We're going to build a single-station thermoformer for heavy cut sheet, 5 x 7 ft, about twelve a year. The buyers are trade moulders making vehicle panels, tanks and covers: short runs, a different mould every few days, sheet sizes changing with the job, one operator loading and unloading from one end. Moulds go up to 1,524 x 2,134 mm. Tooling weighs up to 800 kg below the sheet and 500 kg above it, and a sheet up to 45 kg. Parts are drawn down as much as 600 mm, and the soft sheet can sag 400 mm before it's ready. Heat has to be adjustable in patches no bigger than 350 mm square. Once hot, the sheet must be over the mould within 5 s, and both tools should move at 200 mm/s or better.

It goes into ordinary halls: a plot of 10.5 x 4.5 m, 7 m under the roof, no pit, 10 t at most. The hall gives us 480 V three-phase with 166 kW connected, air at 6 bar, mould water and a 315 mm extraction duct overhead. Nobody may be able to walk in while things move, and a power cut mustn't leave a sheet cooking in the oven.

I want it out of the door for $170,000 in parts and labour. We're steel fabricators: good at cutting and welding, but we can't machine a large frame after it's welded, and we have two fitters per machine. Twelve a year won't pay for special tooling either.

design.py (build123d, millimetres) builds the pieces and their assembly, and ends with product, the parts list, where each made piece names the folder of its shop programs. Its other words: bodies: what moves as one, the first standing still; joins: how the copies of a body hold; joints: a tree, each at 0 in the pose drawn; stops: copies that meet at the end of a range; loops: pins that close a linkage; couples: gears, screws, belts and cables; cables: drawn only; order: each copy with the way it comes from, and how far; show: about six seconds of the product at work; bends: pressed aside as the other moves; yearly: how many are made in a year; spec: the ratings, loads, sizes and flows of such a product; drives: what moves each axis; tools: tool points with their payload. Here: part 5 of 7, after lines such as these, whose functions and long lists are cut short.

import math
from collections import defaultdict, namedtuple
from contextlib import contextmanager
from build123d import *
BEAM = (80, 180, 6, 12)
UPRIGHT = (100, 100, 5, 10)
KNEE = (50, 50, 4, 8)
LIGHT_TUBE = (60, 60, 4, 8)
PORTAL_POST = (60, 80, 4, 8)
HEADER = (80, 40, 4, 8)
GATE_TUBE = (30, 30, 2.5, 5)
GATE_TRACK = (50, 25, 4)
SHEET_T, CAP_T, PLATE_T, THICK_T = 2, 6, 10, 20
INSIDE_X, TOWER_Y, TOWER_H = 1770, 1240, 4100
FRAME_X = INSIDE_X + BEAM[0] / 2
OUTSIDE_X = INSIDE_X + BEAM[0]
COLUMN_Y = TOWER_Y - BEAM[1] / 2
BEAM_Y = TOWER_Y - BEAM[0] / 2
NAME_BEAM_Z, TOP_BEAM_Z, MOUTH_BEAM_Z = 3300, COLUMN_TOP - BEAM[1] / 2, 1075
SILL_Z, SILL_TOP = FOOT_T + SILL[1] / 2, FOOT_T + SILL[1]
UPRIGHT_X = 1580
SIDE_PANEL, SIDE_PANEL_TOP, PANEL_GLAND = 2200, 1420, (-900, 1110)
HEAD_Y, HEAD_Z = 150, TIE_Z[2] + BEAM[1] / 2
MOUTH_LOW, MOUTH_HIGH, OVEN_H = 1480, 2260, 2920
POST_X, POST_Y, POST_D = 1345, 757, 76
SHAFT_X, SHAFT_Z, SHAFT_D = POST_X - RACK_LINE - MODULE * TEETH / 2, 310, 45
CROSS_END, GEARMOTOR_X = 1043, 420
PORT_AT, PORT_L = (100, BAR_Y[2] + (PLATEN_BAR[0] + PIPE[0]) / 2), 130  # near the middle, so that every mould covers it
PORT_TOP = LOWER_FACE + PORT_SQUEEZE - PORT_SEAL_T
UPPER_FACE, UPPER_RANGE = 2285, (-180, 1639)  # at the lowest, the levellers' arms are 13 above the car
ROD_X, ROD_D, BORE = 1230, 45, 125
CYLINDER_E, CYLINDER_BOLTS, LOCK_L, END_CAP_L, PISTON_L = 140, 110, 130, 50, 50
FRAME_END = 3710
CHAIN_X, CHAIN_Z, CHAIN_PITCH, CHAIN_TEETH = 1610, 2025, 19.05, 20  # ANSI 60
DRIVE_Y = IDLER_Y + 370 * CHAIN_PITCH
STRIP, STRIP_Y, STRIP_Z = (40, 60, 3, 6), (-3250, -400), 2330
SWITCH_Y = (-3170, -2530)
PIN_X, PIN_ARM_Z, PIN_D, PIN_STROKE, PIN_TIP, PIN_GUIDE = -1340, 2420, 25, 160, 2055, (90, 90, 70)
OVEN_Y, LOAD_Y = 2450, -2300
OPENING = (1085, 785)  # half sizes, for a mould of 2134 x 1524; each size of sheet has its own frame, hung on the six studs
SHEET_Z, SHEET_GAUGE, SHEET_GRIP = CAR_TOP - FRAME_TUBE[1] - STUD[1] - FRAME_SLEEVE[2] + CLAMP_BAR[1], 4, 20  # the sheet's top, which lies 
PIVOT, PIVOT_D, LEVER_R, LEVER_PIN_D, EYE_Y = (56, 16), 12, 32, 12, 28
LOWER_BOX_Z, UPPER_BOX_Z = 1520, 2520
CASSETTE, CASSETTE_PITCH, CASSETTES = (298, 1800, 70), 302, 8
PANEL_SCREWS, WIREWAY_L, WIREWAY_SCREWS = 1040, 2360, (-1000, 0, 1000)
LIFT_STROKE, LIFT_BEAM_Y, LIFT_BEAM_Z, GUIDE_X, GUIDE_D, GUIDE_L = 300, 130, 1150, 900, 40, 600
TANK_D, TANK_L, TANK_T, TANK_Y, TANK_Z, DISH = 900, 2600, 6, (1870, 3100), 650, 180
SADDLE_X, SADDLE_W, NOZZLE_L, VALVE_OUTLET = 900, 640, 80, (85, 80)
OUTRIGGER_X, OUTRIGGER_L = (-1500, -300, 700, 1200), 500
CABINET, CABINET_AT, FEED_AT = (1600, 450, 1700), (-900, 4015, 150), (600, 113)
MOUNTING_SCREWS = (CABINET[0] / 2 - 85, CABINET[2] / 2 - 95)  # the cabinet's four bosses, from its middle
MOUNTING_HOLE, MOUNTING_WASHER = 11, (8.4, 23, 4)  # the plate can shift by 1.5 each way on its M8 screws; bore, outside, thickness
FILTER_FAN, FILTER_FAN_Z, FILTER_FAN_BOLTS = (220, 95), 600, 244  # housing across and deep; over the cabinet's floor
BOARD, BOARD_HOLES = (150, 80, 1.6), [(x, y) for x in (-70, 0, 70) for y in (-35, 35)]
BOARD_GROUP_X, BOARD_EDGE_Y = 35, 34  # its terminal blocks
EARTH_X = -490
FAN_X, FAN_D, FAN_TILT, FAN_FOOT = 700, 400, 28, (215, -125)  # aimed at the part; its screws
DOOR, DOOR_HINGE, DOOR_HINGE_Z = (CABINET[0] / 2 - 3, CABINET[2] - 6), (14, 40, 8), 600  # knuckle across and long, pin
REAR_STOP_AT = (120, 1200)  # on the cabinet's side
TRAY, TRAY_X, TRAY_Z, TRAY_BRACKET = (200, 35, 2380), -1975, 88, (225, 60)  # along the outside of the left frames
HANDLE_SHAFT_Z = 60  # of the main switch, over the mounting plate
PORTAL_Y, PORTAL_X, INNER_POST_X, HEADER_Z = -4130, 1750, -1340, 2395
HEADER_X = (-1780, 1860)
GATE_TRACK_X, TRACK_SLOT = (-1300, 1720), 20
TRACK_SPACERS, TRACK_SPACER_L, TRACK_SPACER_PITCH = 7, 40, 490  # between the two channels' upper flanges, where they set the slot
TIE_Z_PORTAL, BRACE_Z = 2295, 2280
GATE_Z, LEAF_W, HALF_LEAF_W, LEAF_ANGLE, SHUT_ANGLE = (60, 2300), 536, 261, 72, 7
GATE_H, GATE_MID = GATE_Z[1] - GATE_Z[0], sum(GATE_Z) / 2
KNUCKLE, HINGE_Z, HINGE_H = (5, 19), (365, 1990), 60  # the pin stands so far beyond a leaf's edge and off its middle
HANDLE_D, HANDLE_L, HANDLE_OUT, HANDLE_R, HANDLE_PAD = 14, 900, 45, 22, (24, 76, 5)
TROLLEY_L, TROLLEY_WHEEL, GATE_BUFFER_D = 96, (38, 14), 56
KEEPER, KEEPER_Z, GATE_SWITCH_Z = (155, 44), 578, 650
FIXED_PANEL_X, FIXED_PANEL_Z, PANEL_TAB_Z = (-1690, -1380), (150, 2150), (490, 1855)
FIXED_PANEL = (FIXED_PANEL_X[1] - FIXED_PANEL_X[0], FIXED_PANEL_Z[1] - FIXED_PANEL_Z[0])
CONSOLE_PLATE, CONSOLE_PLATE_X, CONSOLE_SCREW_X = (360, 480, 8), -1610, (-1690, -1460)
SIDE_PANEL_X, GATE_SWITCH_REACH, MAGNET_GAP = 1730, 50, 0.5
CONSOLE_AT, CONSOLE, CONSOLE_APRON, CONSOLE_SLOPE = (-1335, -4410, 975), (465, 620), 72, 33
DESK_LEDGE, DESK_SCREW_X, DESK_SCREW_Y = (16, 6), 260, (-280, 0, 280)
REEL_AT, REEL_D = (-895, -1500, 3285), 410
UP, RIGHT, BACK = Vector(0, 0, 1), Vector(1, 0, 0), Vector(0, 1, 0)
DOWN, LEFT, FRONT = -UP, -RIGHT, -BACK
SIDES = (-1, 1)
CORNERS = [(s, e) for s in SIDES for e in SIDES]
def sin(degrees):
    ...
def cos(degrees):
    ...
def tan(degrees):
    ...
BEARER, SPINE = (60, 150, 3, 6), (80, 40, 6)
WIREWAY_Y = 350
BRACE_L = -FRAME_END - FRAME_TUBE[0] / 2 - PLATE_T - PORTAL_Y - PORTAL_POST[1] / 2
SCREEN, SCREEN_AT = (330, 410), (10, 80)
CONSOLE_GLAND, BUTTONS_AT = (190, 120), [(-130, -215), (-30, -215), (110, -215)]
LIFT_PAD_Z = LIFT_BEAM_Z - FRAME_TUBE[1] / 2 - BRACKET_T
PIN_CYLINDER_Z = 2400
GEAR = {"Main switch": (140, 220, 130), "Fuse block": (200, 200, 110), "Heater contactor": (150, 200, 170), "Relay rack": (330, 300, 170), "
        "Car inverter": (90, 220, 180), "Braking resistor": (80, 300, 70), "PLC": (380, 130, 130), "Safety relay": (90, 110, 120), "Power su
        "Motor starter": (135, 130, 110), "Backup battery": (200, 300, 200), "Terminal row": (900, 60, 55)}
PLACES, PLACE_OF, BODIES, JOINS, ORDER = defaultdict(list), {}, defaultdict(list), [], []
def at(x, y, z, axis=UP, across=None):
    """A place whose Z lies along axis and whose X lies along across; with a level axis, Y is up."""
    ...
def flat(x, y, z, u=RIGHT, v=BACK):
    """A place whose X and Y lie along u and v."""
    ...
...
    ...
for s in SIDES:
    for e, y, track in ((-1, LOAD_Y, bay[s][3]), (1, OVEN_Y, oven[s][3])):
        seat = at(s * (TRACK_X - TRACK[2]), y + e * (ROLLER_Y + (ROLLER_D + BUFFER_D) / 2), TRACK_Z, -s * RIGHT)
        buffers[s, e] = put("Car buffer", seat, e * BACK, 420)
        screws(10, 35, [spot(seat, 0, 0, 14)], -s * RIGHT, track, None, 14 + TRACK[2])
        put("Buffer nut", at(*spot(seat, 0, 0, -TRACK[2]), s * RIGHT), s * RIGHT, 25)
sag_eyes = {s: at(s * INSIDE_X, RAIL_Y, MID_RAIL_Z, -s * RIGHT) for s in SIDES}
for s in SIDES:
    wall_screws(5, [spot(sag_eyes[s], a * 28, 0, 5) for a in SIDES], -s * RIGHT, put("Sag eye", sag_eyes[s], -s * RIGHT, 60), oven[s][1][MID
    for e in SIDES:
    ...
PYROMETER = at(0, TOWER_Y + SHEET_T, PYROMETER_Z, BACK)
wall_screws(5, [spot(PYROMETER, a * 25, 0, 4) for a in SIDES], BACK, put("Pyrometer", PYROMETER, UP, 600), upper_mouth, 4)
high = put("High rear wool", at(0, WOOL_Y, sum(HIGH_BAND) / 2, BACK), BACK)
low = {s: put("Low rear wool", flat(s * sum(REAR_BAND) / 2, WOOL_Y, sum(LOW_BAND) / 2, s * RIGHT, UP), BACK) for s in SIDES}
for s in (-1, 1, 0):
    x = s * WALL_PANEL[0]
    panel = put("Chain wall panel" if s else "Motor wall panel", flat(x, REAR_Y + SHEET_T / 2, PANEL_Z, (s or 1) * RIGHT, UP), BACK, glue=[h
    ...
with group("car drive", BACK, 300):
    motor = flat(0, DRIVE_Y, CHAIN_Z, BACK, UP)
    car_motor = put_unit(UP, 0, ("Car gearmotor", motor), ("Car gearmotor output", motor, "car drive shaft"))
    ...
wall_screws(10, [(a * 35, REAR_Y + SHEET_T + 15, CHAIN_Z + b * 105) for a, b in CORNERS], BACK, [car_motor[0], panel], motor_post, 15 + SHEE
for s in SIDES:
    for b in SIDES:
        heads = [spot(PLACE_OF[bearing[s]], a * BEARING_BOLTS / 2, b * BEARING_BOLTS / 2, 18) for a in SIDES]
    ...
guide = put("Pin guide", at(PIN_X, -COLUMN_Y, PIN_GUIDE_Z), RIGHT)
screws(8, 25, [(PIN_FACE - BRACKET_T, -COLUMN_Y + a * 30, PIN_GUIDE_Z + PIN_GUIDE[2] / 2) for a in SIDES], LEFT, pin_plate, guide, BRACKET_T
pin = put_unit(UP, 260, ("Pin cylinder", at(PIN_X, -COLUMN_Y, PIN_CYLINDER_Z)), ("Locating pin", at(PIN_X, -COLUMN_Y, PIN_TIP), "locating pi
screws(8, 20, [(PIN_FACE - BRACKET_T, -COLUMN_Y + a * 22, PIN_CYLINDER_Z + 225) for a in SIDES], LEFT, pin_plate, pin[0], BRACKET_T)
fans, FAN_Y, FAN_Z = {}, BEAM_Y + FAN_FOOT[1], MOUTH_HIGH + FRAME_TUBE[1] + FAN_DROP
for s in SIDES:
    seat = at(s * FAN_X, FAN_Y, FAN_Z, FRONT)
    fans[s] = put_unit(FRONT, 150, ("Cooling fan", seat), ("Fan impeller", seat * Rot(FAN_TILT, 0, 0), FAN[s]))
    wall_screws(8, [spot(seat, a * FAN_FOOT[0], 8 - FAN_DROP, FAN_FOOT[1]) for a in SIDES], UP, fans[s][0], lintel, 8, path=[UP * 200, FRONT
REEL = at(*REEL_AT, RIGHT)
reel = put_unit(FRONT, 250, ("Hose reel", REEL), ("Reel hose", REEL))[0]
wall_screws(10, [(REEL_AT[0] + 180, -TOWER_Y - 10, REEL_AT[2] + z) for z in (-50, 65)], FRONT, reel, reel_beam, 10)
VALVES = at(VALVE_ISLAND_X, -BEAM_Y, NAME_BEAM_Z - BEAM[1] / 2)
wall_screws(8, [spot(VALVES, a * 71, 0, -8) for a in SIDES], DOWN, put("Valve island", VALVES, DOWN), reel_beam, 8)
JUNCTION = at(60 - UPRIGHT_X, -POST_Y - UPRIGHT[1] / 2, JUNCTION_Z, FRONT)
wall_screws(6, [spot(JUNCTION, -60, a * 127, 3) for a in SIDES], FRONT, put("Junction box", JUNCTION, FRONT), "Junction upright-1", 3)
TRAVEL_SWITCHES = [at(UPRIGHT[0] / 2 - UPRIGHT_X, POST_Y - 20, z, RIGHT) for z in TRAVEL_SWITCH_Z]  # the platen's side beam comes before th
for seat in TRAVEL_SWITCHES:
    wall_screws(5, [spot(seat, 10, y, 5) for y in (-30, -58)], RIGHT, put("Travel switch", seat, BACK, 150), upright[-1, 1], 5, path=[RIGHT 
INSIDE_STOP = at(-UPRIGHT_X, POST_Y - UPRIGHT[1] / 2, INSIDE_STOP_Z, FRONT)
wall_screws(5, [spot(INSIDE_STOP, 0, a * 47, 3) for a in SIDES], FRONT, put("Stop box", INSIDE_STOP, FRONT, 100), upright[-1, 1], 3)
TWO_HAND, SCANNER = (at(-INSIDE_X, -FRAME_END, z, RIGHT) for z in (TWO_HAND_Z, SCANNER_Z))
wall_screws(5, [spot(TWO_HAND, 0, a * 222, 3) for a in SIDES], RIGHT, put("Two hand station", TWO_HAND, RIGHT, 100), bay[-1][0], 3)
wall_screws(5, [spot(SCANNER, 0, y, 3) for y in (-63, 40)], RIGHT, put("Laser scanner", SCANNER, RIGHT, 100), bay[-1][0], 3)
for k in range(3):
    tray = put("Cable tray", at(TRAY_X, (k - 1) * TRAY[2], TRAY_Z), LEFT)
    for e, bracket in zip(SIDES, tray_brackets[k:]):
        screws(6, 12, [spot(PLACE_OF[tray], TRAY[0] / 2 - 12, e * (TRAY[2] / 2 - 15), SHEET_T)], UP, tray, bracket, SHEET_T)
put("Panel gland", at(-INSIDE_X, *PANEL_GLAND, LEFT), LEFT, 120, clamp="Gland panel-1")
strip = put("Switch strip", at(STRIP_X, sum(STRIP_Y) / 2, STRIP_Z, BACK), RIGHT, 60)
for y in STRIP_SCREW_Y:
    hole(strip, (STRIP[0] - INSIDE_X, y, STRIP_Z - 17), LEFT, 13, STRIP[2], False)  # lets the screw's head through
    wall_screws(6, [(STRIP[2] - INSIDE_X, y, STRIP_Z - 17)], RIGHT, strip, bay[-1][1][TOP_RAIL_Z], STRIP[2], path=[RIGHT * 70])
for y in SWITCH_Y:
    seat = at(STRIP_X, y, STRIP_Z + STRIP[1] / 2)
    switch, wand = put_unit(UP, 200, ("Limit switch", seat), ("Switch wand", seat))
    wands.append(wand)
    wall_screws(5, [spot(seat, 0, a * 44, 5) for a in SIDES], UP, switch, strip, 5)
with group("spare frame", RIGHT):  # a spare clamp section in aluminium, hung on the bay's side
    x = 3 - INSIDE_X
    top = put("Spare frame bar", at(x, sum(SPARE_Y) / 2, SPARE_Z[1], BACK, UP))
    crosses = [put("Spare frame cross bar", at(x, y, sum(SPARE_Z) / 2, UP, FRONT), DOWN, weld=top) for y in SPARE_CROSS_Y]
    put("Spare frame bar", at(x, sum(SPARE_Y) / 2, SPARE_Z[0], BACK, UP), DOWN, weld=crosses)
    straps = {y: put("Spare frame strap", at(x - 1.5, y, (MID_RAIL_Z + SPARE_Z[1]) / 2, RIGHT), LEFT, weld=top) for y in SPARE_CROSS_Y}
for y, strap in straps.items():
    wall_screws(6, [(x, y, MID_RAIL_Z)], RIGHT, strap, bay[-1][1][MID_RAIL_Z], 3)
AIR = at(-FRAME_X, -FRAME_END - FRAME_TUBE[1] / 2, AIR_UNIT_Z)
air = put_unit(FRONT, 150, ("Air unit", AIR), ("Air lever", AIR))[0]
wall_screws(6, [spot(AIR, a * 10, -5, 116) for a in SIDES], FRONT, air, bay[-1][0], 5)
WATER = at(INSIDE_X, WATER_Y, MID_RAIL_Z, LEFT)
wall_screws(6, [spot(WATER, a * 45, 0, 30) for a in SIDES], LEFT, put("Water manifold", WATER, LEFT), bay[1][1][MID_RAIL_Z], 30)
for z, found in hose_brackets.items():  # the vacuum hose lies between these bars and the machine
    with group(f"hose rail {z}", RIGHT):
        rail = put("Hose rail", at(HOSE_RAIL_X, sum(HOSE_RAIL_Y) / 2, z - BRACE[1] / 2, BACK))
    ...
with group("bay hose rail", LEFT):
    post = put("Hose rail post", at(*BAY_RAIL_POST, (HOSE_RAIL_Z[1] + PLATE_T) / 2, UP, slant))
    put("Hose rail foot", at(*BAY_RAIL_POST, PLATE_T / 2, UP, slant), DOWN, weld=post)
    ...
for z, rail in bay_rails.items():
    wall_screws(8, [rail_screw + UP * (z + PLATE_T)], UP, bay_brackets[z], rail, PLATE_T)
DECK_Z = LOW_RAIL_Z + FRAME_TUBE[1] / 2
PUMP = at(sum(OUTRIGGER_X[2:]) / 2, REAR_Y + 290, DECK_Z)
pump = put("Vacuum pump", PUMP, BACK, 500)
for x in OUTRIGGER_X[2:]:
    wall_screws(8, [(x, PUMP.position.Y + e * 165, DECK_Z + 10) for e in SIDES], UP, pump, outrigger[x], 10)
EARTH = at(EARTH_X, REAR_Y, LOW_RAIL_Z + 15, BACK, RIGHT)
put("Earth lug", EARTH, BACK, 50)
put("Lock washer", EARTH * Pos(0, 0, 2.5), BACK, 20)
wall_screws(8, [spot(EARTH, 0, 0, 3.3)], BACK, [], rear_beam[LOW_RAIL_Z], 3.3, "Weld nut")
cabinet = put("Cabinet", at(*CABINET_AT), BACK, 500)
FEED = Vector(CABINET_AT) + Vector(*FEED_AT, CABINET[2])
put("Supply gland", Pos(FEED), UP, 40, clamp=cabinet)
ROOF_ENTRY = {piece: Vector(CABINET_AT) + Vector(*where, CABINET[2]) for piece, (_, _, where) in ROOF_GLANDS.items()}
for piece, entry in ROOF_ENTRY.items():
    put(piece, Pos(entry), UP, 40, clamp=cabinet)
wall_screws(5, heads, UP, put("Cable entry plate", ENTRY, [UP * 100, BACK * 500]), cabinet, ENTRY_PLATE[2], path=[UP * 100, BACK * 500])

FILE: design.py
for x in OUTRIGGER_X[:2]:
    wall_screws(8, [(x, CABINET_AT[1] + e * 120, DECK_Z + 2) for e in SIDES], UP, cabinet, outrigger[x], 2, path=[UP * 100, BACK * 500])
PLATE_Y, CABINET_MID = CABINET_AT[1] - CABINET[1] / 2 + 33, CABINET_AT[2] + CABINET[2] / 2
GEAR_AT = [("Main switch", -300, 1600), ("Fuse block", -520, 1600), ("Heater contactor", -750, 1600), ("Power supply", -930, 1600), ("Safety relay", -1070, 1600), ("PLC", -1380, 1600),
           *(("Relay rack", x, 1200) for x in (-370, -720, -1070, -1420)), ("Platen inverter", -330, 750), ("Braking resistor", -500, 750), ("Car inverter", -640, 750),
           ("Motor starter", -850, 750), ("Backup battery", -1070, 750), ("Terminal row", -900, 400)]
BOARD_AT = at(-1300, PLATE_Y + 10, 750, BACK)
with group("mounting plate", BACK, 500):
    mounting = put("Mounting plate", at(CABINET_AT[0], PLATE_Y - 1.5, CABINET_MID, BACK))
    for piece, x, z in GEAR_AT:
        wall_screws(5, [(x, PLATE_Y + 3, z + a * (GEAR[piece][1] / 2 + 11)) for a in SIDES], BACK, put(piece, at(x, PLATE_Y, z, BACK), BACK), mounting, 3)
    corners = [BOARD_AT * Pos(x, y) for x, y in BOARD_HOLES]
    for corner in corners:
        put("Board spacer", corner * Pos(0, 0, -5), BACK, 30)
    put("Valve board", BOARD_AT, BACK, 50)
    screws(3, 16, [spot(corner, 0, 0, BOARD[2]) for corner in corners], BACK, [], mounting, BOARD[2] + 10)
washer_screws(8, 16, [Vector(CABINET_AT[0] + a * MOUNTING_SCREWS[0], PLATE_Y, CABINET_MID + b * MOUNTING_SCREWS[1]) for a, b in CORNERS], BACK, "Mounting washer", MOUNTING_WASHER[2], cabinet, 3)
SWITCH_HANDLE = at(CABINET_AT[0] + CABINET[0] / 2, PLATE_Y + HANDLE_SHAFT_Z, GEAR_AT[0][2], RIGHT)
wall_screws(4, [spot(SWITCH_HANDLE, 0, a * 43, 4) for a in SIDES], RIGHT, put("Switch handle", SWITCH_HANDLE, RIGHT, 190), cabinet, 4)
CABINET_FAN = at(CABINET_AT[0] + CABINET[0] / 2, CABINET_AT[1], CABINET_AT[2] + FILTER_FAN_Z, RIGHT)
screws(4, 10, [spot(CABINET_FAN, a * FILTER_FAN_BOLTS / 2, b * FILTER_FAN_BOLTS / 2, 4) for a, b in CORNERS], RIGHT, put("Cabinet fan", CABINET_FAN, RIGHT, 130), cabinet, 4)
REAR_STOP = at(*(Vector(CABINET_AT) + Vector(CABINET[0] / 2, *REAR_STOP_AT)), RIGHT)
put("Stop button", REAR_STOP, RIGHT, 60, clamp=cabinet)
for s in SIDES:
    seat = at(CABINET_AT[0] + s * CABINET[0] / 4, CABINET_AT[1] + CABINET[1] / 2, CABINET_MID, BACK, s * RIGHT)
    door = put("Cabinet door", seat, [UP * DOOR_HINGE[1], BACK * 250])
    screws(6, 12, [spot(seat, -330, b * (CABINET[2] / 2 - 22), 2) for b in SIDES], BACK, door, cabinet, 2)

# ---------------------------------------------------------------- portal
POST_FRONT, POST_BACK = PORTAL_Y - PORTAL_POST[1] / 2, PORTAL_Y + PORTAL_POST[1] / 2
portal_post, top_plate = {}, {}


def mitred_frame(place, width, height, stiles, rail):
    """About its middle, in the XZ plane. Gives the stiles and the rails."""
    sides, ends = {}, {}
    for a, piece in zip(SIDES, stiles):
        sides[a] = put(piece, place * at(a * (width - GATE_TUBE[0]) / 2, 0, 0, UP, a * RIGHT), heading(place, a * RIGHT))
        if a < 0:
            ends = {b: put(rail, place * at(0, 0, b * (height - GATE_TUBE[0]) / 2, RIGHT, b * UP), b * UP, weld=sides[a]) for b in SIDES}
    join("weld", sides[1], ends.values())
    return sides, ends


def erect(piece, x, toward, more=None):
    """A portal post with its foot and top plate; the outer ones are braced to the bay."""
    braced, s = abs(x) == PORTAL_X, 1 if x > 0 else -1
    with group(piece, s * RIGHT if x > 0 else FRONT):
        portal_post[x] = post = put(piece, at(x, PORTAL_Y, HEADER_Z / 2))
        foot = put("Portal foot", at(x, PORTAL_Y + 50, PLATE_T / 2), BACK, weld=post)
        put("Foot gusset", flat(x, POST_BACK, PLATE_T, BACK, UP), BACK, weld=[post, foot])
        top_plate[x] = put("Post top plate", flat(x + toward * 37.5, PORTAL_Y, HEADER_Z - PLATE_T / 2, toward * RIGHT), weld=post)
        if braced:
            brace = put("Portal brace", at(x + s * 5, POST_BACK + BRACE_L / 2, BRACE_Z, BACK), BACK, weld=post)
            end = put("Brace plate", flat(s * (OUTSIDE_X - 60), POST_BACK + BRACE_L + PLATE_T / 2, BRACE_Z, s * RIGHT, UP), BACK, weld=brace)
            with group(f"side panel {s + 2}", -s * RIGHT):  # shuts the way in between portal and bay
                middle = Pos(s * SIDE_PANEL_X, POST_BACK + FIXED_PANEL[0] / 2, sum(FIXED_PANEL_Z) / 2) * Rot(0, 0, 90)
                sides, ends = mitred_frame(middle, *FIXED_PANEL, ["Panel stile"] * 2, "Panel end rail")
                put("Panel mesh", middle * at(0, 0, 0, FRONT), RIGHT, weld=sides.values())
            join("weld", sides[-1], post)
        if more:
            put(*more, FRONT, weld=post)
    if braced:
        wall_screws(8, [(s * FRAME_X, POST_BACK + BRACE_L, BRACE_Z + a * 25) for a in SIDES], FRONT, end, bay[s][0], PLATE_T)


def bolt_header(x, toward):
    wall_screws(8, [(x + toward * reach, PORTAL_Y, HEADER_Z - PLATE_T) for reach in (55, 88)], DOWN, top_plate[x], header, PLATE_T)


erect("Outer portal post", -PORTAL_X, 1, ("Console arm", at(-PORTAL_X, (POST_FRONT + CONSOLE_AT[1] - CONSOLE[1]) / 2, CONSOLE_AT[2] - CONSOLE_PLATE[2] - LIGHT_TUBE[1] / 2, BACK)))
console_plate = put("Console plate", at(CONSOLE_PLATE_X, CONSOLE_AT[1] - CONSOLE[1] / 2, CONSOLE_AT[2] - CONSOLE_PLATE[2] / 2), weld="Console arm-1")
erect("Inner portal post", INNER_POST_X, -1, ("Gate keeper", at(INNER_POST_X + KEEPER[0] / 2 - 5, POST_FRONT - CAP_T / 2, KEEPER_Z, BACK)))
with group("header", UP):
    header = put("Header", at(sum(HEADER_X) / 2, PORTAL_Y, HEADER_Z + HEADER[1] / 2, RIGHT))
    with group("gate track", DOWN):  # the channels are clamped on the spacers, MIG-welded to them from above and dressed flush; then the track is stitched to the header as one
        middle, channels = Pos(sum(GATE_TRACK_X) / 2, PORTAL_Y, HEADER_Z), {}
        for e in SIDES:
            channels[e] = put("Gate track", middle * at(0, e * (TRACK_SLOT / 2 + GATE_TRACK[1]), -GATE_TRACK[0] / 2, RIGHT, e * UP), e * BACK)
            if e < 0:
                track_spacers = [put("Gate track spacer", middle * Pos(TRACK_SPACER_PITCH * (k - (TRACK_SPACERS - 1) / 2), 0, -GATE_TRACK[2] / 2), BACK, weld=channels[e]) for k in range(TRACK_SPACERS)]
        join("weld", channels[1], track_spacers)
    join("weld", header, channels.values())
bolt_header(-PORTAL_X, 1)
bolt_header(INNER_POST_X, -1)
with group("portal tie", FRONT):
    link = put("Portal tie", at((INNER_POST_X - PORTAL_X) / 2, POST_FRONT + KNEE[0] / 2, TIE_Z_PORTAL, RIGHT))
    gussets = {x: put("Tie gusset", flat(x, POST_FRONT - CAP_T / 2, TIE_Z_PORTAL, u, UP), FRONT, weld=link) for x, u in ((-PORTAL_X, RIGHT), (INNER_POST_X, LEFT))}
for x, gusset in gussets.items():
    wall_screws(8, [(x, POST_FRONT - CAP_T, TIE_Z_PORTAL + z) for z in (12, -42)], FRONT, gusset, portal_post[x], CAP_T)


tabs = {}
with group("fixed panel", FRONT):
    middle = Pos(sum(FIXED_PANEL_X) / 2, POST_FRONT - 2, sum(FIXED_PANEL_Z) / 2)
    sides, ends = mitred_frame(middle, FIXED_PANEL[0], FIXED_PANEL[1], ["Panel stile"] * 2, "Panel end rail")
    put("Panel mesh", middle * at(0, 0, 0, FRONT), FRONT, weld=sides.values())
    for a, piece, x, edge_x in zip(SIDES, ("Outer panel tab", "Inner panel tab"), (-PORTAL_X, INNER_POST_X), FIXED_PANEL_X):
        for z in PANEL_TAB_Z:
            tabs[x, z] = put(piece, at((x + a * 15 + edge_x) / 2, POST_FRONT - 2, z, BACK), FRONT, weld=sides[a])
for (x, z), tab in tabs.items():
    wall_screws(8, [(x, POST_FRONT - 4, z)], FRONT, tab, portal_post[x], 4)

# ---------------------------------------------------------------- folding gate: each leaf hangs by its middle, so that all fold alike
PIN_SPAN = math.hypot(LEAF_W + 2 * KNUCKLE[0], 2 * KNUCKLE[1])
SKEW = math.degrees(math.atan2(2 * KNUCKLE[1], LEAF_W + 2 * KNUCKLE[0]))
GATE_PIVOT = Vector(PORTAL_X - PORTAL_POST[0] / 2 - KNUCKLE[0], PORTAL_Y, 0)
hanger_x = lambda k, angle: GATE_PIVOT.X - (6 - k) * PIN_SPAN * cos(angle - SKEW)
LEAF = {k: Pos(hanger_x(k, LEAF_ANGLE), PORTAL_Y, 0) * Rot(0, 0, (-1) ** k * LEAF_ANGLE) for k in range(1, 6)}
half_skew = math.degrees(math.atan2(2 * KNUCKLE[1], HALF_LEAF_W + 2 * KNUCKLE[0]))
LEAF[6] = Pos(GATE_PIVOT) * Rot(0, 0, LEAF_ANGLE - SKEW + half_skew) * Pos(-HALF_LEAF_W / 2 - KNUCKLE[0], KNUCKLE[1], 0)
WIDTH = {k: HALF_LEAF_W if k == 6 else LEAF_W for k in LEAF}
LEAF_BODY = {**{k: f"leaf {k}" for k in LEAF}, 7: "frame"}
knuckle = lambda k: spot(LEAF[k], WIDTH[k] / 2 + KNUCKLE[0], (-1) ** (k + 1) * KNUCKLE[1], 0)  # between leaf k and the next
STOP_REACH = (TROLLEY_L + GATE_BUFFER_D) / 2
gate_stops, trolleys, wings, stiles = {}, {}, {}, {}


def gate_stop(name, x, way, travel):
    gate_stops[name] = put("Gate buffer", at(x, PORTAL_Y, HEADER_Z - GATE_TRACK[2], DOWN), way, travel)
    wall_screws(6, [(x, PORTAL_Y, HEADER_Z - GATE_TRACK[2] - 14)], DOWN, [], header, 14 + GATE_TRACK[2])


def screw_wings(k, side, into):
    for wing in wings[k, side]:
        place = PLACE_OF[wing]
        wall_screws(5, [spot(place, side, -KNUCKLE[1], z) for z in (-18, 18)], heading(place, -side * RIGHT), [], into, KNUCKLE[0] - 1, kind="Countersunk screw")


gate_stop("shut", hanger_x(1, SHUT_ANGLE) - STOP_REACH, RIGHT, 2900)
with group("gate", RIGHT, 1150):
    for k, place in LEAF.items():
        front, size = heading(place, FRONT), "Half leaf" if k == 6 else "Leaf"
        with body(LEAF_BODY[k]):
            with group(LEAF_BODY[k], heading(place, RIGHT)):
                middle = place * Pos(0, 0, GATE_MID)
                stiles[k], ends = mitred_frame(middle, WIDTH[k], GATE_H, ["Lead stile" if k == 1 else "Gate stile", "Handle stile" if k % 2 else "Gate stile"], f"{size} rail")
                mid = put(f"{size} mid rail", middle * at(0, 0, 0, RIGHT), front, weld=stiles[k].values())
                if k < 6:
                    pad = put("Hanger pad", place * Pos(0, 0, GATE_Z[1] + PLATE_T / 2), weld=ends[1])
                for b in SIDES:
                    put(f"{size} mesh", middle * at(0, 0, b * (GATE_H - GATE_TUBE[0]) / 4, FRONT), front, weld=stiles[k].values())
                for a in [a for a in SIDES if k % 2 and (a > 0 or k == 1)]:
                    face = middle * Pos(a * (LEAF_W - GATE_TUBE[0]) / 2, -GATE_TUBE[1] / 2, 5)
                    with group(f"handle {k}{'ab'[a > 0]}", front):
                        grip = put("Handle bar", face * Pos(0, -HANDLE_PAD[2], 0) * Rot(0, 0, 180))
                        pads = {b: put("Handle pad", face * flat(0, -HANDLE_PAD[2] / 2, b * (HANDLE_L / 2 + 22), RIGHT, b * UP), -front, weld=grip) for b in SIDES}
                    for b in SIDES:
                        wall_screws(5, [spot(face, 0, -HANDLE_PAD[2], b * (HANDLE_L / 2 + z)) for z in (24, 48)], front, pads[b], stiles[k][a], HANDLE_PAD[2])
                if k < 6:
                    seat = Pos(hanger_x(k, LEAF_ANGLE), PORTAL_Y, GATE_Z[1] + PLATE_T)
                    trolleys[k] = put_unit(UP, 30, ("Gate trolley", seat, f"trolley {k}"), ("Gate hanger", seat))[0]
                    hole(pad, seat.position, DOWN, 10, PLATE_T, True)
                if k == 1:
                    seat = place * at((GATE_TUBE[0] - LEAF_W) / 2, GATE_TUBE[1] / 2, GATE_SWITCH_Z, BACK)
                    wall_screws(5, [spot(seat, 0, a * 26, 5) for a in SIDES], -front, put("Gate switch key", seat, -front), stiles[k][-1], 5)
            if k > 1:
                screw_wings(k - 1, 1, stiles[k][-1])
            turned_as = lambda j: Rot(*LEAF[j].orientation) if j < 7 else Location()
            pins = [Pos(knuckle(k) + UP * z) for z in HINGE_Z]
            flip = Rot(0 if k % 2 else 180, 0, 0)
            pairs = [put_unit(heading(place, RIGHT), 60, ("Hinge pin wing", pin_at * turned_as(k) * flip), ("Hinge eye wing", pin_at * turned_as(k + 1) * flip, LEAF_BODY[k + 1])) for pin_at in pins]
            wings[k, -1], wings[k, 1] = zip(*pairs)
            screw_wings(k, -1, stiles[k][1])
gate_stop("open", hanger_x(5, LEAF_ANGLE) + STOP_REACH, RIGHT, 250)
erect("Hinge post", PORTAL_X, 1)
bolt_header(PORTAL_X, 1)
screw_wings(6, 1, portal_post[PORTAL_X])
GATE_SWITCH = at(INNER_POST_X, POST_BACK, GATE_SWITCH_Z, BACK)
shut_key = Pos(hanger_x(1, SHUT_ANGLE), PORTAL_Y, 0) * Rot(0, 0, -SHUT_ANGLE) * LEAF[1].inverse() * PLACE_OF["Gate switch key-1"]
ARMATURE_REACH = shut_key.position.X - INNER_POST_X - GATE_SWITCH_REACH - MAGNET_GAP
wall_screws(5, [spot(GATE_SWITCH, 0, a * 26, 5) for a in SIDES], BACK, put("Gate switch", GATE_SWITCH, BACK), portal_post[INNER_POST_X], 5)

# ---------------------------------------------------------------- console
x, y, z = CONSOLE_AT[0] - CONSOLE[0] / 2, CONSOLE_AT[1] - CONSOLE[1] / 2, CONSOLE_AT[2]
DESK_AT = flat(x, y, z + CONSOLE_APRON + CONSOLE[0] / 2 * tan(CONSOLE_SLOPE), Vector(cos(CONSOLE_SLOPE), 0, -sin(CONSOLE_SLOPE)))
FACE_AT, outward = DESK_AT * Pos(-30, 0, 3 + SHEET_T), heading(DESK_AT, UP)
with group("console", UP):
    shell = put("Console body", at(x, y, z))
    cheeks = [put("Console side", flat(CONSOLE_AT[0], y + e * (CONSOLE[1] - SHEET_T) / 2, z, RIGHT, UP), e * BACK, weld=shell) for e in SIDES]
    ledges = {a: put("Console ledge", DESK_AT * Pos(a * DESK_SCREW_X, 0, -DESK_LEDGE[1] / 2), UP, weld=cheeks) for a in SIDES}
screws(8, 12, [(across, y + e * 200, z + SHEET_T) for across in CONSOLE_SCREW_X for e in SIDES], UP, shell, console_plate, SHEET_T)
CONSOLE_ENTRY = Vector(x + CONSOLE_GLAND[0], y + CONSOLE_GLAND[1], z)
put("Console gland", at(*CONSOLE_ENTRY, DOWN), DOWN, 40, clamp=shell)
desk = put("Console top", DESK_AT * Pos(0, 0, 1.5), outward)
for a, ledge in ledges.items():
    screws(4, 8, [spot(DESK_AT, a * DESK_SCREW_X, along, 3) for along in DESK_SCREW_Y], outward, desk, ledge, 3, "Countersunk screw")
with group("console face", outward):
    face = put("Console face", FACE_AT * Pos(0, 0, -SHEET_T / 2))
    screen = put("Touch screen", FACE_AT * Pos(*SCREEN_AT), outward, 80)
    wall_screws(4, [spot(PLACE_OF[screen], a * (SCREEN[0] / 2 - 6), b * (SCREEN[1] / 2 - 30), 8) for a, b in CORNERS], outward, screen, face, 8)
    for piece, where in zip(("Stop button", "Start button", "Start button"), BUTTONS_AT):
        put(piece, FACE_AT * Pos(*where), outward, 60, clamp=face)
wall_screws(5, [spot(FACE_AT, a * 210, b * 298, 0) for a, b in CORNERS], outward, face, desk, SHEET_T)


# ================================================================ cables and hoses
# Supply rails
#   480 V, 3 phases and earth, 225 A: plant feed > main switch > fuse block, on cores of 95 mm2 as far as the heater contactor
#     heater contactor > 4 relay racks > 4 trunks of 24 zones, 46 A each, with an earth core > wireways > 16 cassettes, each with its own thermostat and thermal fuse
#     platen inverter, 23 A peak, with the braking resistor > pale cable with brake and earth cores > platen gearmotor; its encoder > junction box > PLC
#     car inverter, 5 A peak > car gearmotor and its brake; its encoder > PLC
#     motor starters, behind their safety contactor > vacuum pump, 5 A, and two fans, 0.4 A each
#     backup battery > car inverter and power supply: on a loss of mains, with the gate shut, the PLC runs the car out of the oven
#   24 V, 10 A: power supply > PLC, safety relay, touch screen, cabinet fan, valve board and sensors
#     field bus of the PLC > relay racks, both inverters, motor starters, safety relay and touch screen
#     valve board, 8 channels of 0.2 A > valve island (upper platen up and down, rod locks, oven lift), pin valve, vacuum valve, dump valve, release air
#     inputs of the PLC: the car's two limit switches, the lower platen's two travel switches, two start buttons, sag eye and pyrometer;
#       the reed switches of the left platen cylinder, the oven lift and the locating pin; the valve island's pressure switches on the main and on both clamp lines.
#       While a travel switch is covered the lower platen only creeps toward that end, whatever its encoder says.
#       The car starts only with pin out, platens clear and clamps under pressure; the mould rises only with the pin in; a broken sag beam drops the bank and calls the car out
#     safety relay, all inputs on two channels:
#       the four stop buttons (console, load station, tower, cabinet) drop both inverters' torque, heater contactor, motor starters, valve board and clamp valve
#       the gate switch drops both inverters' torque, the motor starters and the valve board, but not the heaters or the clamp valve; its magnet holds while a sheet is in the oven
#       the scanner sweeps the floor of bay and tower mouth, and bars a restart while anyone stands there
#       the two-hand station works the clamp valve, which has two solenoids and stays as it was last set; it works with the gate open
#   Air, 6 bar: service unit > dump valve > valve island > platen cylinders, each on a valve of its own with the solenoids in parallel, their rod locks, oven lift, locating pin, vacuum valve
#     a second hose, taken off ahead of the dump valve > clamp valve on the island > hose reel > the 16 clamp cylinders
#     without power the rod locks shut and the pilot checks keep the air in platen and clamp cylinders; the oven lift vents through a throttle, so the lower bank sinks away from the sheet
#     after a stop with a sheet in the oven, the brake's hand release lets the car be pulled out
#   Vacuum: pump > two tanks > valve > hose > port seal > mould; shut, the valve vents the mould, and a PLC output adds a puff of air.
#   Water: the plant's couplings on the bay manifold > two hoses > lower platen
#   Fume: the plant's extraction draws from the spigot in the oven's roof, so that air flows in at the mouth, past the fans
CABLES = []
DARK, PALE, AIR_LINE, WATER_LINE, HEAT_PROOF = "black rubber", "#b9c0c8 rubber", "#2b62b0 rubber", "#4f86c6 rubber", "#8a3b22 rubber"

def cable(d, finish, *runs, radius=0):
    """Each run is a body and the corners of the cable's way on it. From one run to the next it hangs free."""
    through = []
    for on, *corners in runs:
        corners = [Vector(corner) for corner in corners]
        legs = [b - a for a, b in zip(corners, corners[1:])]
        room = [leg.length / (1 if k in (0, len(legs) - 1) else 2) for k, leg in enumerate(legs)]
        stations = [(corners[0], legs[0])]
        for k, (before, after) in enumerate(zip(legs, legs[1:])):
            back = min((radius or 4 * d) * tan(before.get_angle(after) / 2), room[k], room[k + 1])
            stations += [(corners[k + 1] - before.normalized() * back, before), (corners[k + 1] + after.normalized() * back, after)]
        for point, way in stations + [(corners[-1], legs[-1])]:
            if not through or (point - Vector(through[-1][1])).length > 1:
                through.append([on, listed(point), listed(way.normalized())])
    CABLES.append({"d": d, "finish": finish, "through": through})


# ---------------------------------------------------------------- in the cabinet
GEAR_FACE = defaultdict(list)
for piece, x, z in GEAR_AT:
    GEAR_FACE[piece].append(Vector(x, PLATE_Y + GEAR[piece][2], z))
on_board = lambda x, y: spot(BOARD_AT, x, y, BOARD[2] + 10)
TERMINAL_Y, TERMINAL_Z, WIRING_Y = PLATE_Y + 22, GEAR_FACE["Terminal row"][0].Z - GEAR["Terminal row"][1] / 2, PLATE_Y + 290
terminal = lambda piece, x=0, z=0, k=0: GEAR_FACE[piece][k] + Vector(x, 0, z)
PHASE_CORE, PHASE_Z = 17, (-30, -10, 10)  # a single core of 95 mm2 for each phase
JUMPERS = [*((PHASE_CORE, terminal("Main switch", 0, z - 30), terminal("Fuse block", 70, z - 30)) for z in PHASE_Z),
           *((PHASE_CORE, terminal("Fuse block", -70, z), terminal("Heater contactor", 0, z)) for z in PHASE_Z),
           *((14, terminal("Heater contactor", 54 - 36 * k, -50), terminal("Relay rack", 0, 70, k)) for k in range(4)),
           *((20, terminal("Relay rack", 0, -70, k), terminal("Terminal row", 420 - 60 * k)) for k in range(4)),
           *((10, terminal("Fuse block", 30 - 20 * k, -55), terminal(piece, 0, 30)) for k, piece in enumerate(("Platen inverter", "Car inverter", "Motor starter", "Power supply"))),
           (8, terminal("Platen inverter", -40), terminal("Braking resistor")), (12, terminal("Platen inverter", 0, -70), terminal("Terminal row", 150)),
           (10, terminal("Motor starter", 0, -30), terminal("Terminal row", 60)), (6, terminal("Power supply", 0, -30), terminal("PLC", 150, -30)),
           (6, terminal("Power supply"), terminal("Safety relay")), (6, terminal("Safety relay", 0, 30), terminal("Heater contactor", -50, 50)),
           *((6, terminal("Safety relay", x, -30), terminal(piece, 20, 60)) for x, piece in ((12, "Platen inverter"), (0, "Car inverter"))),
           *((10, terminal("PLC", s * 40, -30), on_board(-s * BOARD_GROUP_X, BOARD_EDGE_Y)) for s in SIDES),
           *((10, on_board(-s * BOARD_GROUP_X, -BOARD_EDGE_Y), terminal("Terminal row", s * 30 - 290)) for s in SIDES),
           (6, terminal("Safety relay", -12, -30), on_board(6 - BOARD[0] / 2, 2)), (14, terminal("PLC", -120, -30), terminal("Terminal row", -400)),
           *((6, terminal("PLC", 20 * k - 30, 10), terminal("Relay rack", -110, 40, 3 - k)) for k in range(4)),
           *((6, terminal("PLC", 70 + 20 * k, 10), terminal(piece, -20, z)) for k, (piece, z) in enumerate((("Motor starter", 10), ("Car inverter", -40), ("Platen inverter", -40), ("Safety relay", 10)))),
           (6, terminal("Safety relay", 30, -30), terminal("Motor starter", 40, 30)), (12, terminal("Safety relay", -32, -25), terminal("Terminal row", -200)),
           (10, terminal("Fuse block", -55, -55), terminal("Backup battery", 0, 70)), (10, terminal("Backup battery", 60), terminal("Car inverter", 20, -10)),
           (6, terminal("Backup battery", -60, 40), terminal("Power supply", -25, 25))]
for k, (d, start, end) in enumerate(JUMPERS, 2):
    y = WIRING_Y + 16 * (k % 6)
    cable(d, "grey rubber", ("frame", start, (start.X, y, start.Z), (end.X, y, end.Z), end), radius=3.3 * d)
feed = terminal("Main switch", 0, 30)
cable(45, DARK, ("frame", (FEED.X, FEED.Y, OVEN_H), (FEED.X, FEED.Y, feed.Z), feed))
start, (x, y, z) = terminal("Car inverter", -20), ROOF_ENTRY["Motor gland"]
cable(12, DARK, ("frame", start, (x, y, start.Z), (x, y, CHAIN_Z), (-135, y, CHAIN_Z)))
start, (x, y, z) = terminal("PLC", 150, 30), ROOF_ENTRY["Encoder gland"]
cable(7, DARK, ("frame", start, (start.X, y, start.Z), (x, y, start.Z), (x, y, CHAIN_Z + 40), (x, DRIVE_Y + 470, CHAIN_Z), (-29, DRIVE_Y + 470, CHAIN_Z)))
start, back = terminal("Safety relay", 30, 30), spot(REAR_STOP, 0, 0, -45)
cable(6, "grey rubber", ("frame", start, (start.X, back.Y, start.Z), (back.X - 60, back.Y, back.Z), back))
start, hub = terminal("Power supply", 25, 25), spot(CABINET_FAN, 0, 0, -FILTER_FAN[1])
cable(6, "grey rubber", ("frame", start, (start.X, WIRING_Y, start.Z), (hub.X - 40, WIRING_Y, hub.Z), hub + LEFT * 40, hub))
ENTRIES = [(EARTH_X, 10)]  # each cable's place in the entry plate, and its diameter


def from_cabinet(d, y):
    """Down from the terminal row, through the entry plate, and along the floor to y."""
    x = GEAR_FACE["Terminal row"][0].X - GEAR["Terminal row"][0] / 2 + sum(taken + 14 for _, taken in ENTRIES[1:]) + 14 + d / 2
    ENTRIES.append((x, d))
    return "frame", (x, TERMINAL_Y, TERMINAL_Z), (x, TERMINAL_Y, d / 2), (x, y, d / 2)


# ---------------------------------------------------------------- in the tray along the left frames
TRAY_END = 1.5 * TRAY[2]
lane_x = lambda lane: TRAY_X + TRAY[0] / 2 - 26 - 15 * lane


def outside(d, lane, y):
    """From the cabinet into that lane of the tray, and along it to y."""
    x, turn, z = lane_x(lane), TERMINAL_Y + 60 + 15 * lane, TRAY_Z + SHEET_T + d / 2
    return *from_cabinet(d, turn), (x, turn, d / 2), (x, REAR_Y + 90, d / 2), (x, TRAY_END + 80, z), (x, y, z)


def off_the_tray(d, lane, y):
    """Out of the tray's front end, and along the floor to y."""
    return *outside(d, lane, -TRAY_END - 60), (lane_x(lane), -TRAY_END - 200, d / 2), (lane_x(lane), y, d / 2)


def up_the_column(d, lane, z):
    y = -TOWER_Y + 30 + 20 * lane
    return *outside(d, lane, y), (lane_x(lane), y, 300), (-OUTSIDE_X - d / 2, y, 500), (-OUTSIDE_X - d / 2, y, z)


ISLAND = VALVES.position + DOWN * 90
gland, behind = CONSOLE_ENTRY, spot(FACE_AT, -60, SCREEN_AT[1], -55)
cable(14, DARK, (*off_the_tray(14, 9, POST_FRONT - 60), (-PORTAL_X - 100, POST_FRONT - 60, 7), (-PORTAL_X - 100, POST_FRONT - 60, 700), gland + Vector(-200, 0, -180), gland + Vector(0, 0, -80), gland + UP * 52,
                 behind - outward * 100, behind), radius=48)
for where in BUTTONS_AT:
    cable(5, DARK, ("frame", spot(FACE_AT, *where, -35) + BACK * 11, spot(FACE_AT, where[0], SCREEN_AT[1] - SCREEN[1] / 2 + 14, -35)))
x, y, z = GATE_SWITCH.position + Vector(0, 30, -18)
cable(6, DARK, (*off_the_tray(6, 8, -FRAME_END - 160), (x - 320, -FRAME_END - 160, 3), (x - 320, y, 3), (x - 320, y, 450), (x, y, 450), (x, y, z)))
y = AIR.position.Y - 42
cable(6, DARK, (*off_the_tray(6, 5, -FRAME_END - 110), (-FRAME_X - 130, -FRAME_END - 110, 1120), (-FRAME_X - 130, y, 1120), (-FRAME_X - 90, y, 1120)))  # dump valve
for k, (d, end) in enumerate(((7, spot(SCANNER, 40, -25, 20)), (8, spot(TWO_HAND, 35, -100, 25)))):  # under the side panel, and up behind the post
    x, y, back = 75 + 15 * k - INSIDE_X, -FRAME_END - 125 - 15 * k, end.Y + 35 + 15 * k
    cable(d, DARK, (*off_the_tray(d, 6 + k, y), (x, y, d / 2), (x, back, d / 2), (end.X, back, 180), (end.X, back, end.Z), end))
for k, y in enumerate(SWITCH_Y):
    z = STRIP_Z + 45 + 15 * k
    cable(6, DARK, (*up_the_column(6, 1 + k, z), (-OUTSIDE_X - 3, y, z), (-INSIDE_X, y, z)))
cable(10, PALE, (*up_the_column(10, 0, 2520), (-OUTSIDE_X - 5, -TOWER_Y - 50, 2560), (-1700, -TOWER_Y - 50, 2620), (-1470, -TOWER_Y - 20, 2470), (PIN_X, -TOWER_Y - 20, 2590), (PIN_X, -COLUMN_Y - 40, 2590)), radius=60)  # valve and reed switches


def to_the_island(d, z, dx, y=-1020):
    """Round the back of the column, and up into the valve island."""
    return (-OUTSIDE_X - d / 2, y, z), (ISLAND.X + dx, y, z), (ISLAND.X + dx, ISLAND.Y, z + 120), ISLAND + Vector(dx, 0, -70)


cable(12, DARK, (*up_the_column(12, 3, 2780), *to_the_island(12, 2780, 0)))
TOP_RUN_Z = HEAD_Z + 155
cable(6, DARK, (*up_the_column(6, 4, TOP_RUN_Z + 100), (-OUTSIDE_X - 3, 0, TOP_RUN_Z + 100), (-ROD_X - BORE / 2 - 5, 0, TOP_RUN_Z + 100)))  # reed switches


# ---------------------------------------------------------------- through the tower, to the lower platen and the fans
def over_the_sill(d, lane, start=from_cabinet):
    """From the cabinet under the oven, and up behind the rear sill."""
    x, turn = -INSIDE_X + 120 - 22 * lane, TOWER_Y + 190 + 25 * lane
    return *start(d, turn), (-1400 - 25 * lane, turn, d / 2), (-1400 - 25 * lane, 1060, d / 2), (-1400 - 25 * lane, 1060, SILL_TOP + 120), (x, 1060, SILL_TOP + 120)


def on_the_platen(lane, y):
    x = -POST_X - 105 - 22 * lane
    return "lower platen", (x, -POST_Y + 50, 290), (x, -POST_Y + 180, 290), (x, -POST_Y + 400, 390), (x, y, 390), (0, y, 390)


LANE_Z, MOTOR_Z = SILL_TOP + 120, SHAFT_Z + 20
y, z = PANEL_GLAND
cable(20, PALE, (*outside(20, 10.5, y), (lane_x(10.5), y, 300), (-OUTSIDE_X - 40, y, 500), (-OUTSIDE_X - 40, y, z), (-1725, y, z), (-1610, y, z + 120), (-1540, y, z + 60), (-1550, y, z - 60)),
      (*on_the_platen(1, 280), (120, 280, MOTOR_Z), (GEARMOTOR_X - 175, 280, MOTOR_Z)), radius=65)
from_the_valve = lambda d, y: ("frame", (NOZZLE_X - 10, TANK_Y[0], TANK_Z - 42), (NOZZLE_X - 10, TANK_Y[0], d / 2), (NOZZLE_X - 10, y, d / 2))
for lane, d, finish, start in ((0, 8, DARK, from_cabinet), (1, 6, "clear", from_the_valve)):  # encoder; the vacuum gauge's tube
    x, y, way = -INSIDE_X + 120 - 22 * lane, JUNCTION.position.Y - 40 - 30 * lane, over_the_sill(d, lane, start)
    cable(d, finish, (*way, (x, y, LANE_Z), (x, y, JUNCTION.position.Z), (JUNCTION.position.X - 100, y, JUNCTION.position.Z)), radius=26)
drop = JUNCTION.position + Vector(65, -50, -112)
cable(8, DARK, ("frame", drop, drop + DOWN * 150), (*on_the_platen(0, 600), (120, 600, MOTOR_Z), (200, 760, MOTOR_Z), (GEARMOTOR_X - 29, 760, MOTOR_Z)))
for lane, s in zip((2, 3), SIDES):
    x, y, z = -INSIDE_X + 120 - 22 * lane - 12, FAN_Y + 70, FAN_Z + 100 + 20 * lane
    cable(9, DARK, (*over_the_sill(9, lane)[:-1], (x, 1060, LANE_Z), (x, 1060, z), (x, y, z), (s * FAN_X, y, z), (s * FAN_X, y, FAN_Z + (55 + 70 * sin(FAN_TILT)) / cos(FAN_TILT))))
for k, end in enumerate([*(spot(seat, -100, 0, 20) for seat in TRAVEL_SWITCHES), spot(INSIDE_STOP, -35, 0, 25)]):
    x, y = -UPRIGHT_X - UPRIGHT[0] / 2 - 8, end.Y - 40 * (k < 2) - 10 * k * (k < 2)
    cable(6, DARK, (*over_the_sill(6, -1 - k)[:-1], (x, 1060, LANE_Z), (x, 1060, 270 + 12 * k), (x, y, 270 + 12 * k), (x, y, end.Z), *[(end.X, y, end.Z)] * (k < 2), end))

# ---------------------------------------------------------------- oven, pump and tanks
WAY_Y, WAY_END = OVEN_Y + WIREWAY_Y, WIREWAY_L / 2
for s, riser in zip(SIDES, (3380, 2230)):
    z = UPPER_BOX_Z - SHEET_T - 35
    cable(32, HEAT_PROOF, (*from_cabinet(32, riser), (s * 1730, riser, 16), (s * 1730, riser, z), (s * 1730, WAY_Y, z), (s * WAY_END, WAY_Y, z)), radius=105)
    z = LOWER_BOX_Z + SHEET_T + 35
    cable(32, HEAT_PROOF, (*from_cabinet(32, WAY_Y + s * 20), (s * 1630, WAY_Y + s * 20, 16), (s * 1630, WAY_Y + s * 20, 800)),
          ("lower heater bank", (s * (WAY_END + 120), WAY_Y, z), (s * WAY_END, WAY_Y, z)), radius=105)
for on, place in (("lower heater bank", LOWER_BOX), ("frame", UPPER_BOX)):
    for k in range(CASSETTES):
        x = CASSETTE_PITCH * (k - (CASSETTES - 1) / 2)
        cable(14, HEAT_PROOF, (on, spot(place, x, WIREWAY_Y, SHEET_T + 70), spot(place, x, WIREWAY_Y, SHEET_T + BEARER[1])))
VALVE_X = NOZZLE_X - 30 + VALVE_OUTLET[0]
x, y = VALVE_X, TANK_Y[0] + 120
cable(6, DARK, (*from_cabinet(6, y), (x, y, 3), (x, y, TANK_Z + 195), (x, TANK_Y[0] + 20, TANK_Z + 195)))
for s in SIDES:
    x, y, z = spot(sag_eyes[s], 0, -70, 15)
    cable(5, DARK, (*from_cabinet(5, y + 40), (x - s * 40, y + 40, 2.5), (x - s * 40, y, 900), (x, y, 1000), (x, y, z)))
x, y, z = spot(PYROMETER, -10, 0, 15)
cable(5, HEAT_PROOF, (*from_cabinet(5, TOWER_Y + 230), (1730, TOWER_Y + 230, 2.5), (1730, TOWER_Y + 230, z), (1730, y, z), (x, y, z)))
z = LIFT_PAD_Z - 2 * END_CAP_L
cable(5, DARK, (*from_cabinet(5, OVEN_Y - 20), (-130, OVEN_Y - 20, 2.5), (-130, OVEN_Y, z), (-BORE / 2 - 5, OVEN_Y, z)))  # the lift's reed switches
x, y, z = PUMP.position + Vector(165, -50, 275)
cable(12, DARK, (*from_cabinet(12, TERMINAL_Y - 60), (x, TERMINAL_Y - 60, 6), (x, TERMINAL_Y - 60, z), (x, y, z)))
cable(10, "#8fb31d rubber", ("frame", (EARTH_X, TERMINAL_Y, TERMINAL_Z), (EARTH_X, TERMINAL_Y, 60), (EARTH_X, REAR_Y + 7, 30), spot(EARTH, 0, 36, 7)), radius=32)  # the frame's earth
HOSE_D, BEND_X = 55, NOZZLE_X + 180
cable(HOSE_D, DARK, ("frame", (-NOZZLE_X, TANK_Y[0], TANK_Z), *((-BEND_X, y, TANK_Z) for y in TANK_Y), (-NOZZLE_X, TANK_Y[1], TANK_Z)), radius=175)
x, y, z = PUMP.position + Vector(-105, 0, 320)
cable(HOSE_D, DARK, ("frame", (NOZZLE_X, TANK_Y[1], TANK_Z), (BEND_X, TANK_Y[1], TANK_Z), (BEND_X - 70, TANK_Y[1], HOSE_D / 2), (BEND_X - 70, y, HOSE_D / 2), (BEND_X - 70, y, TANK_Z + 50), (x, y, TANK_Z + 50),
                     (x, y, z)), radius=175)  # under the rear beam

# ---------------------------------------------------------------- vacuum and water to the lower platen
x, z = OUTSIDE_X + 130, HOSE_D / 2
cable(HOSE_D, "#2c2e30 rubber", ("frame", (VALVE_X, TANK_Y[0], TANK_Z - VALVE_OUTLET[1]), (VALVE_X, TANK_Y[0], z), (x, TANK_Y[0] - 100, z), (x, -1900, z), (1540, -1750, z), (1370, -1400, z), (1300, -1150, 60)),
      ("frame", (1180, -930, 242), (1150, -880, 246)),  # it lies loose on floor and sill, and the platen draws it up
      ("lower platen", (1000, -720, 310), (*PORT_AT, 280), (*PORT_AT, PORT_TOP - PORT_L)), radius=175)
for a in SIDES:
    port, coupling, shift = Vector(WATER_AT) + Vector(a * 15, 50, 0), spot(WATER, a * 15, 0, 50), Vector(a * 8, -a * 8, 0)
    loop = [(200, -1000, 520), (-20, -1050, 230), (130, -1040, 6), (540, -1145, 6), (970, -1130, 6), (1280, -1090, 6), (1480, -1250, 290), (1650, -1330, 720)]
    cable(12, WATER_LINE, ("lower platen", port, port + BACK * 50, port + Vector(-30, 50, 95), Vector(440, -900, 625) + shift),
          ("frame", *(Vector(point) + shift for point in loop), coupling + LEFT * 50, coupling), radius=250)

# ---------------------------------------------------------------- air
x, y, z = AIR.position + Vector(46, -75, 51)
rear = lambda dx, dz: ISLAND + Vector(dx, 35, dz)
OUTER_Y = -TOWER_Y - 19  # between the bay's mesh and the column
AIR_MAIN, PLATEN_TUBE, LOCK_TUBE, TUBE_PITCH = 20, 16, 12, 18  # nylon tubes 20 x 16, 16 x 12 and 12 x 9
under_the_rail = [(-INSIDE_X + 30, -TOWER_Y - 220, AIR_MAIN / 2), (-OUTSIDE_X - 13, -TOWER_Y - 220, AIR_MAIN / 2), (-OUTSIDE_X - 13, -TOWER_Y - 220, 700)]
past_the_mesh = [(-INSIDE_X + 50, -TOWER_Y - 330, 6), (-INSIDE_X + 15, -TOWER_Y - 90, 170), (-INSIDE_X - 15, OUTER_Y, 300), (-INSIDE_X - 15, OUTER_Y, 460), (-OUTSIDE_X - 20, OUTER_Y, 620)]
for k, (d, finish, way_out, behind, radius) in enumerate(((AIR_MAIN, "#7a4a4a rubber", under_the_rail, -920, 65), (12, "#6f7f93 rubber", past_the_mesh, -1020, 52))):  # the main; the clamps' own supply
    lane, start, wall, top = 20 * k, Vector(x - 48 * k, y, z - 62 * k), -OUTSIDE_X - d / 2, 2720 - 40 * k
    cable(d, finish, ("frame", start, (start.X, y - 70 - lane, start.Z), (start.X, y - 70 - lane, d / 2), (x + 130 + lane, y - 70 - lane, d / 2), (x + 130 + lane, -3500, d / 2), (-INSIDE_X + 30 + lane, -3250, d / 2),
                      *way_out, (wall - 14, -TOWER_Y + 130 + lane, 900 - 5 * lane), (wall, -TOWER_Y + 130 + lane, 1100), (wall, -TOWER_Y + 130 + lane, top), *to_the_island(d, top, 40 * k - 25, behind)), radius=radius)
TOP_PORT_Z = HEAD_Z + LOCK_L + END_CAP_L + UPPER_RANGE[1] - UPPER_RANGE[0] + PISTON_L + 25
for k, (s, d, z) in enumerate((s, *port) for s in SIDES for port in ((LOCK_TUBE, HEAD_Z + 135), (PLATEN_TUBE, TOP_RUN_Z), (PLATEN_TUBE, TOP_PORT_Z))):  # rod lock, up, down
    start, y, level = rear(TUBE_PITCH * (k - 2.5), 40), HEAD_Y + 90 + TUBE_PITCH * k, min(z, TOP_RUN_Z + 30)
    last = [(s * ROD_X, y, z)] * (z > level) + [(s * ROD_X, CYLINDER_E / 2 + 20 * (z >= TOP_RUN_Z), z)]
    cable(d, DARK, ("frame", start, (start.X, -1000, start.Z), (start.X, -1000, level), (start.X, y, level), (s * ROD_X, y, level), *last))
for k, z in enumerate((LIFT_PAD_Z - 25, LIFT_PAD_Z - END_CAP_L - LIFT_STROKE - PISTON_L - 25)):
    start, y = rear(-44, -20 - 20 * k), OVEN_Y + 14 * k
    cable(10, AIR_LINE, ("frame", start, (start.X, -980 - 20 * k, start.Z), (start.X, -980 - 20 * k, 2600 + 20 * k), (start.X, 980 + 20 * k, 2600 + 20 * k), (start.X, 980 + 20 * k, 500 + 20 * k),
                         (-1300 + 20 * k, 980 + 20 * k, 500 + 20 * k), (-1300 + 20 * k, 980 + 20 * k, 5), (-1300 + 20 * k, y, 5), (220 - 50 * k, y, 5), (220 - 50 * k, OVEN_Y, z), (CYLINDER_E / 2 + 20, OVEN_Y, z)))
start, x, y, z = rear(-44, -60), VALVE_X, TANK_Y[0] - 130, TANK_Z + 135  # pilot and release air for the vacuum valve
cable(10, AIR_LINE, ("frame", start, (start.X, -1045, start.Z), (start.X, -1045, 2640), (start.X, 1020, 2640), (start.X, 1020, 540), (-1260, 1020, 540), (-1260, 1020, 5), (-1260, y, 5),
                     (x, y, 5), (x, y, z), (x, TANK_Y[0] - 55, z)))
cable(8, DARK, ("frame", ISLAND + Vector(30, 0, -70), (ISLAND.X + 30, ISLAND.Y, 2850), (PIN_X - 20, -COLUMN_Y, 2760), (PIN_X - 20, -COLUMN_Y, PIN_CYLINDER_Z + 240)))
for a, drum, offset in zip(SIDES, (-58, 47), (180, 120)):
    start, (x, y, z) = ISLAND + Vector(55, -20, a * 12), REEL.position + Vector(160, 0, a * 15)
    behind, over, turn = -BEAM_Y + 70, NAME_BEAM_Z + BEAM[1] / 2 + 12, x + 50 + a * 6
    cable(10, DARK, ("frame", start, start + RIGHT * 50, (start.X + 50, behind, start.Z), (start.X + 50, behind, z), (turn, behind, z), (turn, behind, over), (turn, y, over), (turn, y, z), (x, y, z)), radius=32)
    x, port = REEL_AT[0] + drum, spot(CAR_AIR, a * 30, 0, 25)
    cable(12, DARK, ("frame", (x, y + 172, REEL_AT[2] - 50), (x - 90, -880, UPPER_FACE - 25), (x - 90, -600, UPPER_FACE - 40)), ("car", port + FRONT * 100, port), radius=100)
    start, wide, deep, z = spot(CAR_AIR, a * 30, -15, 12), OPENING[0] + offset, OPENING[1] + offset, SHEET_Z - PIVOT[1] - LEVER_R - 36
    ring = [(wide, -deep), (wide, deep), (-wide, deep), (-wide, -deep), (start.X - 60 - a * 20, -deep)]  # a ring main with a tee on each clamp cylinder
    cable(8, HEAT_PROOF, ("car", start, (start.X, start.Y, z - 20), (start.X, OVEN_Y - deep, z - 20), (start.X + 150, OVEN_Y - deep, z), *((x, OVEN_Y + y, z) for x, y in ring)))

# ================================================================ the product
S235, ALU, SHEET_STEEL, C45 = "mild steel S235", "aluminium 6061-T6", "steel DC01", "steel C45"
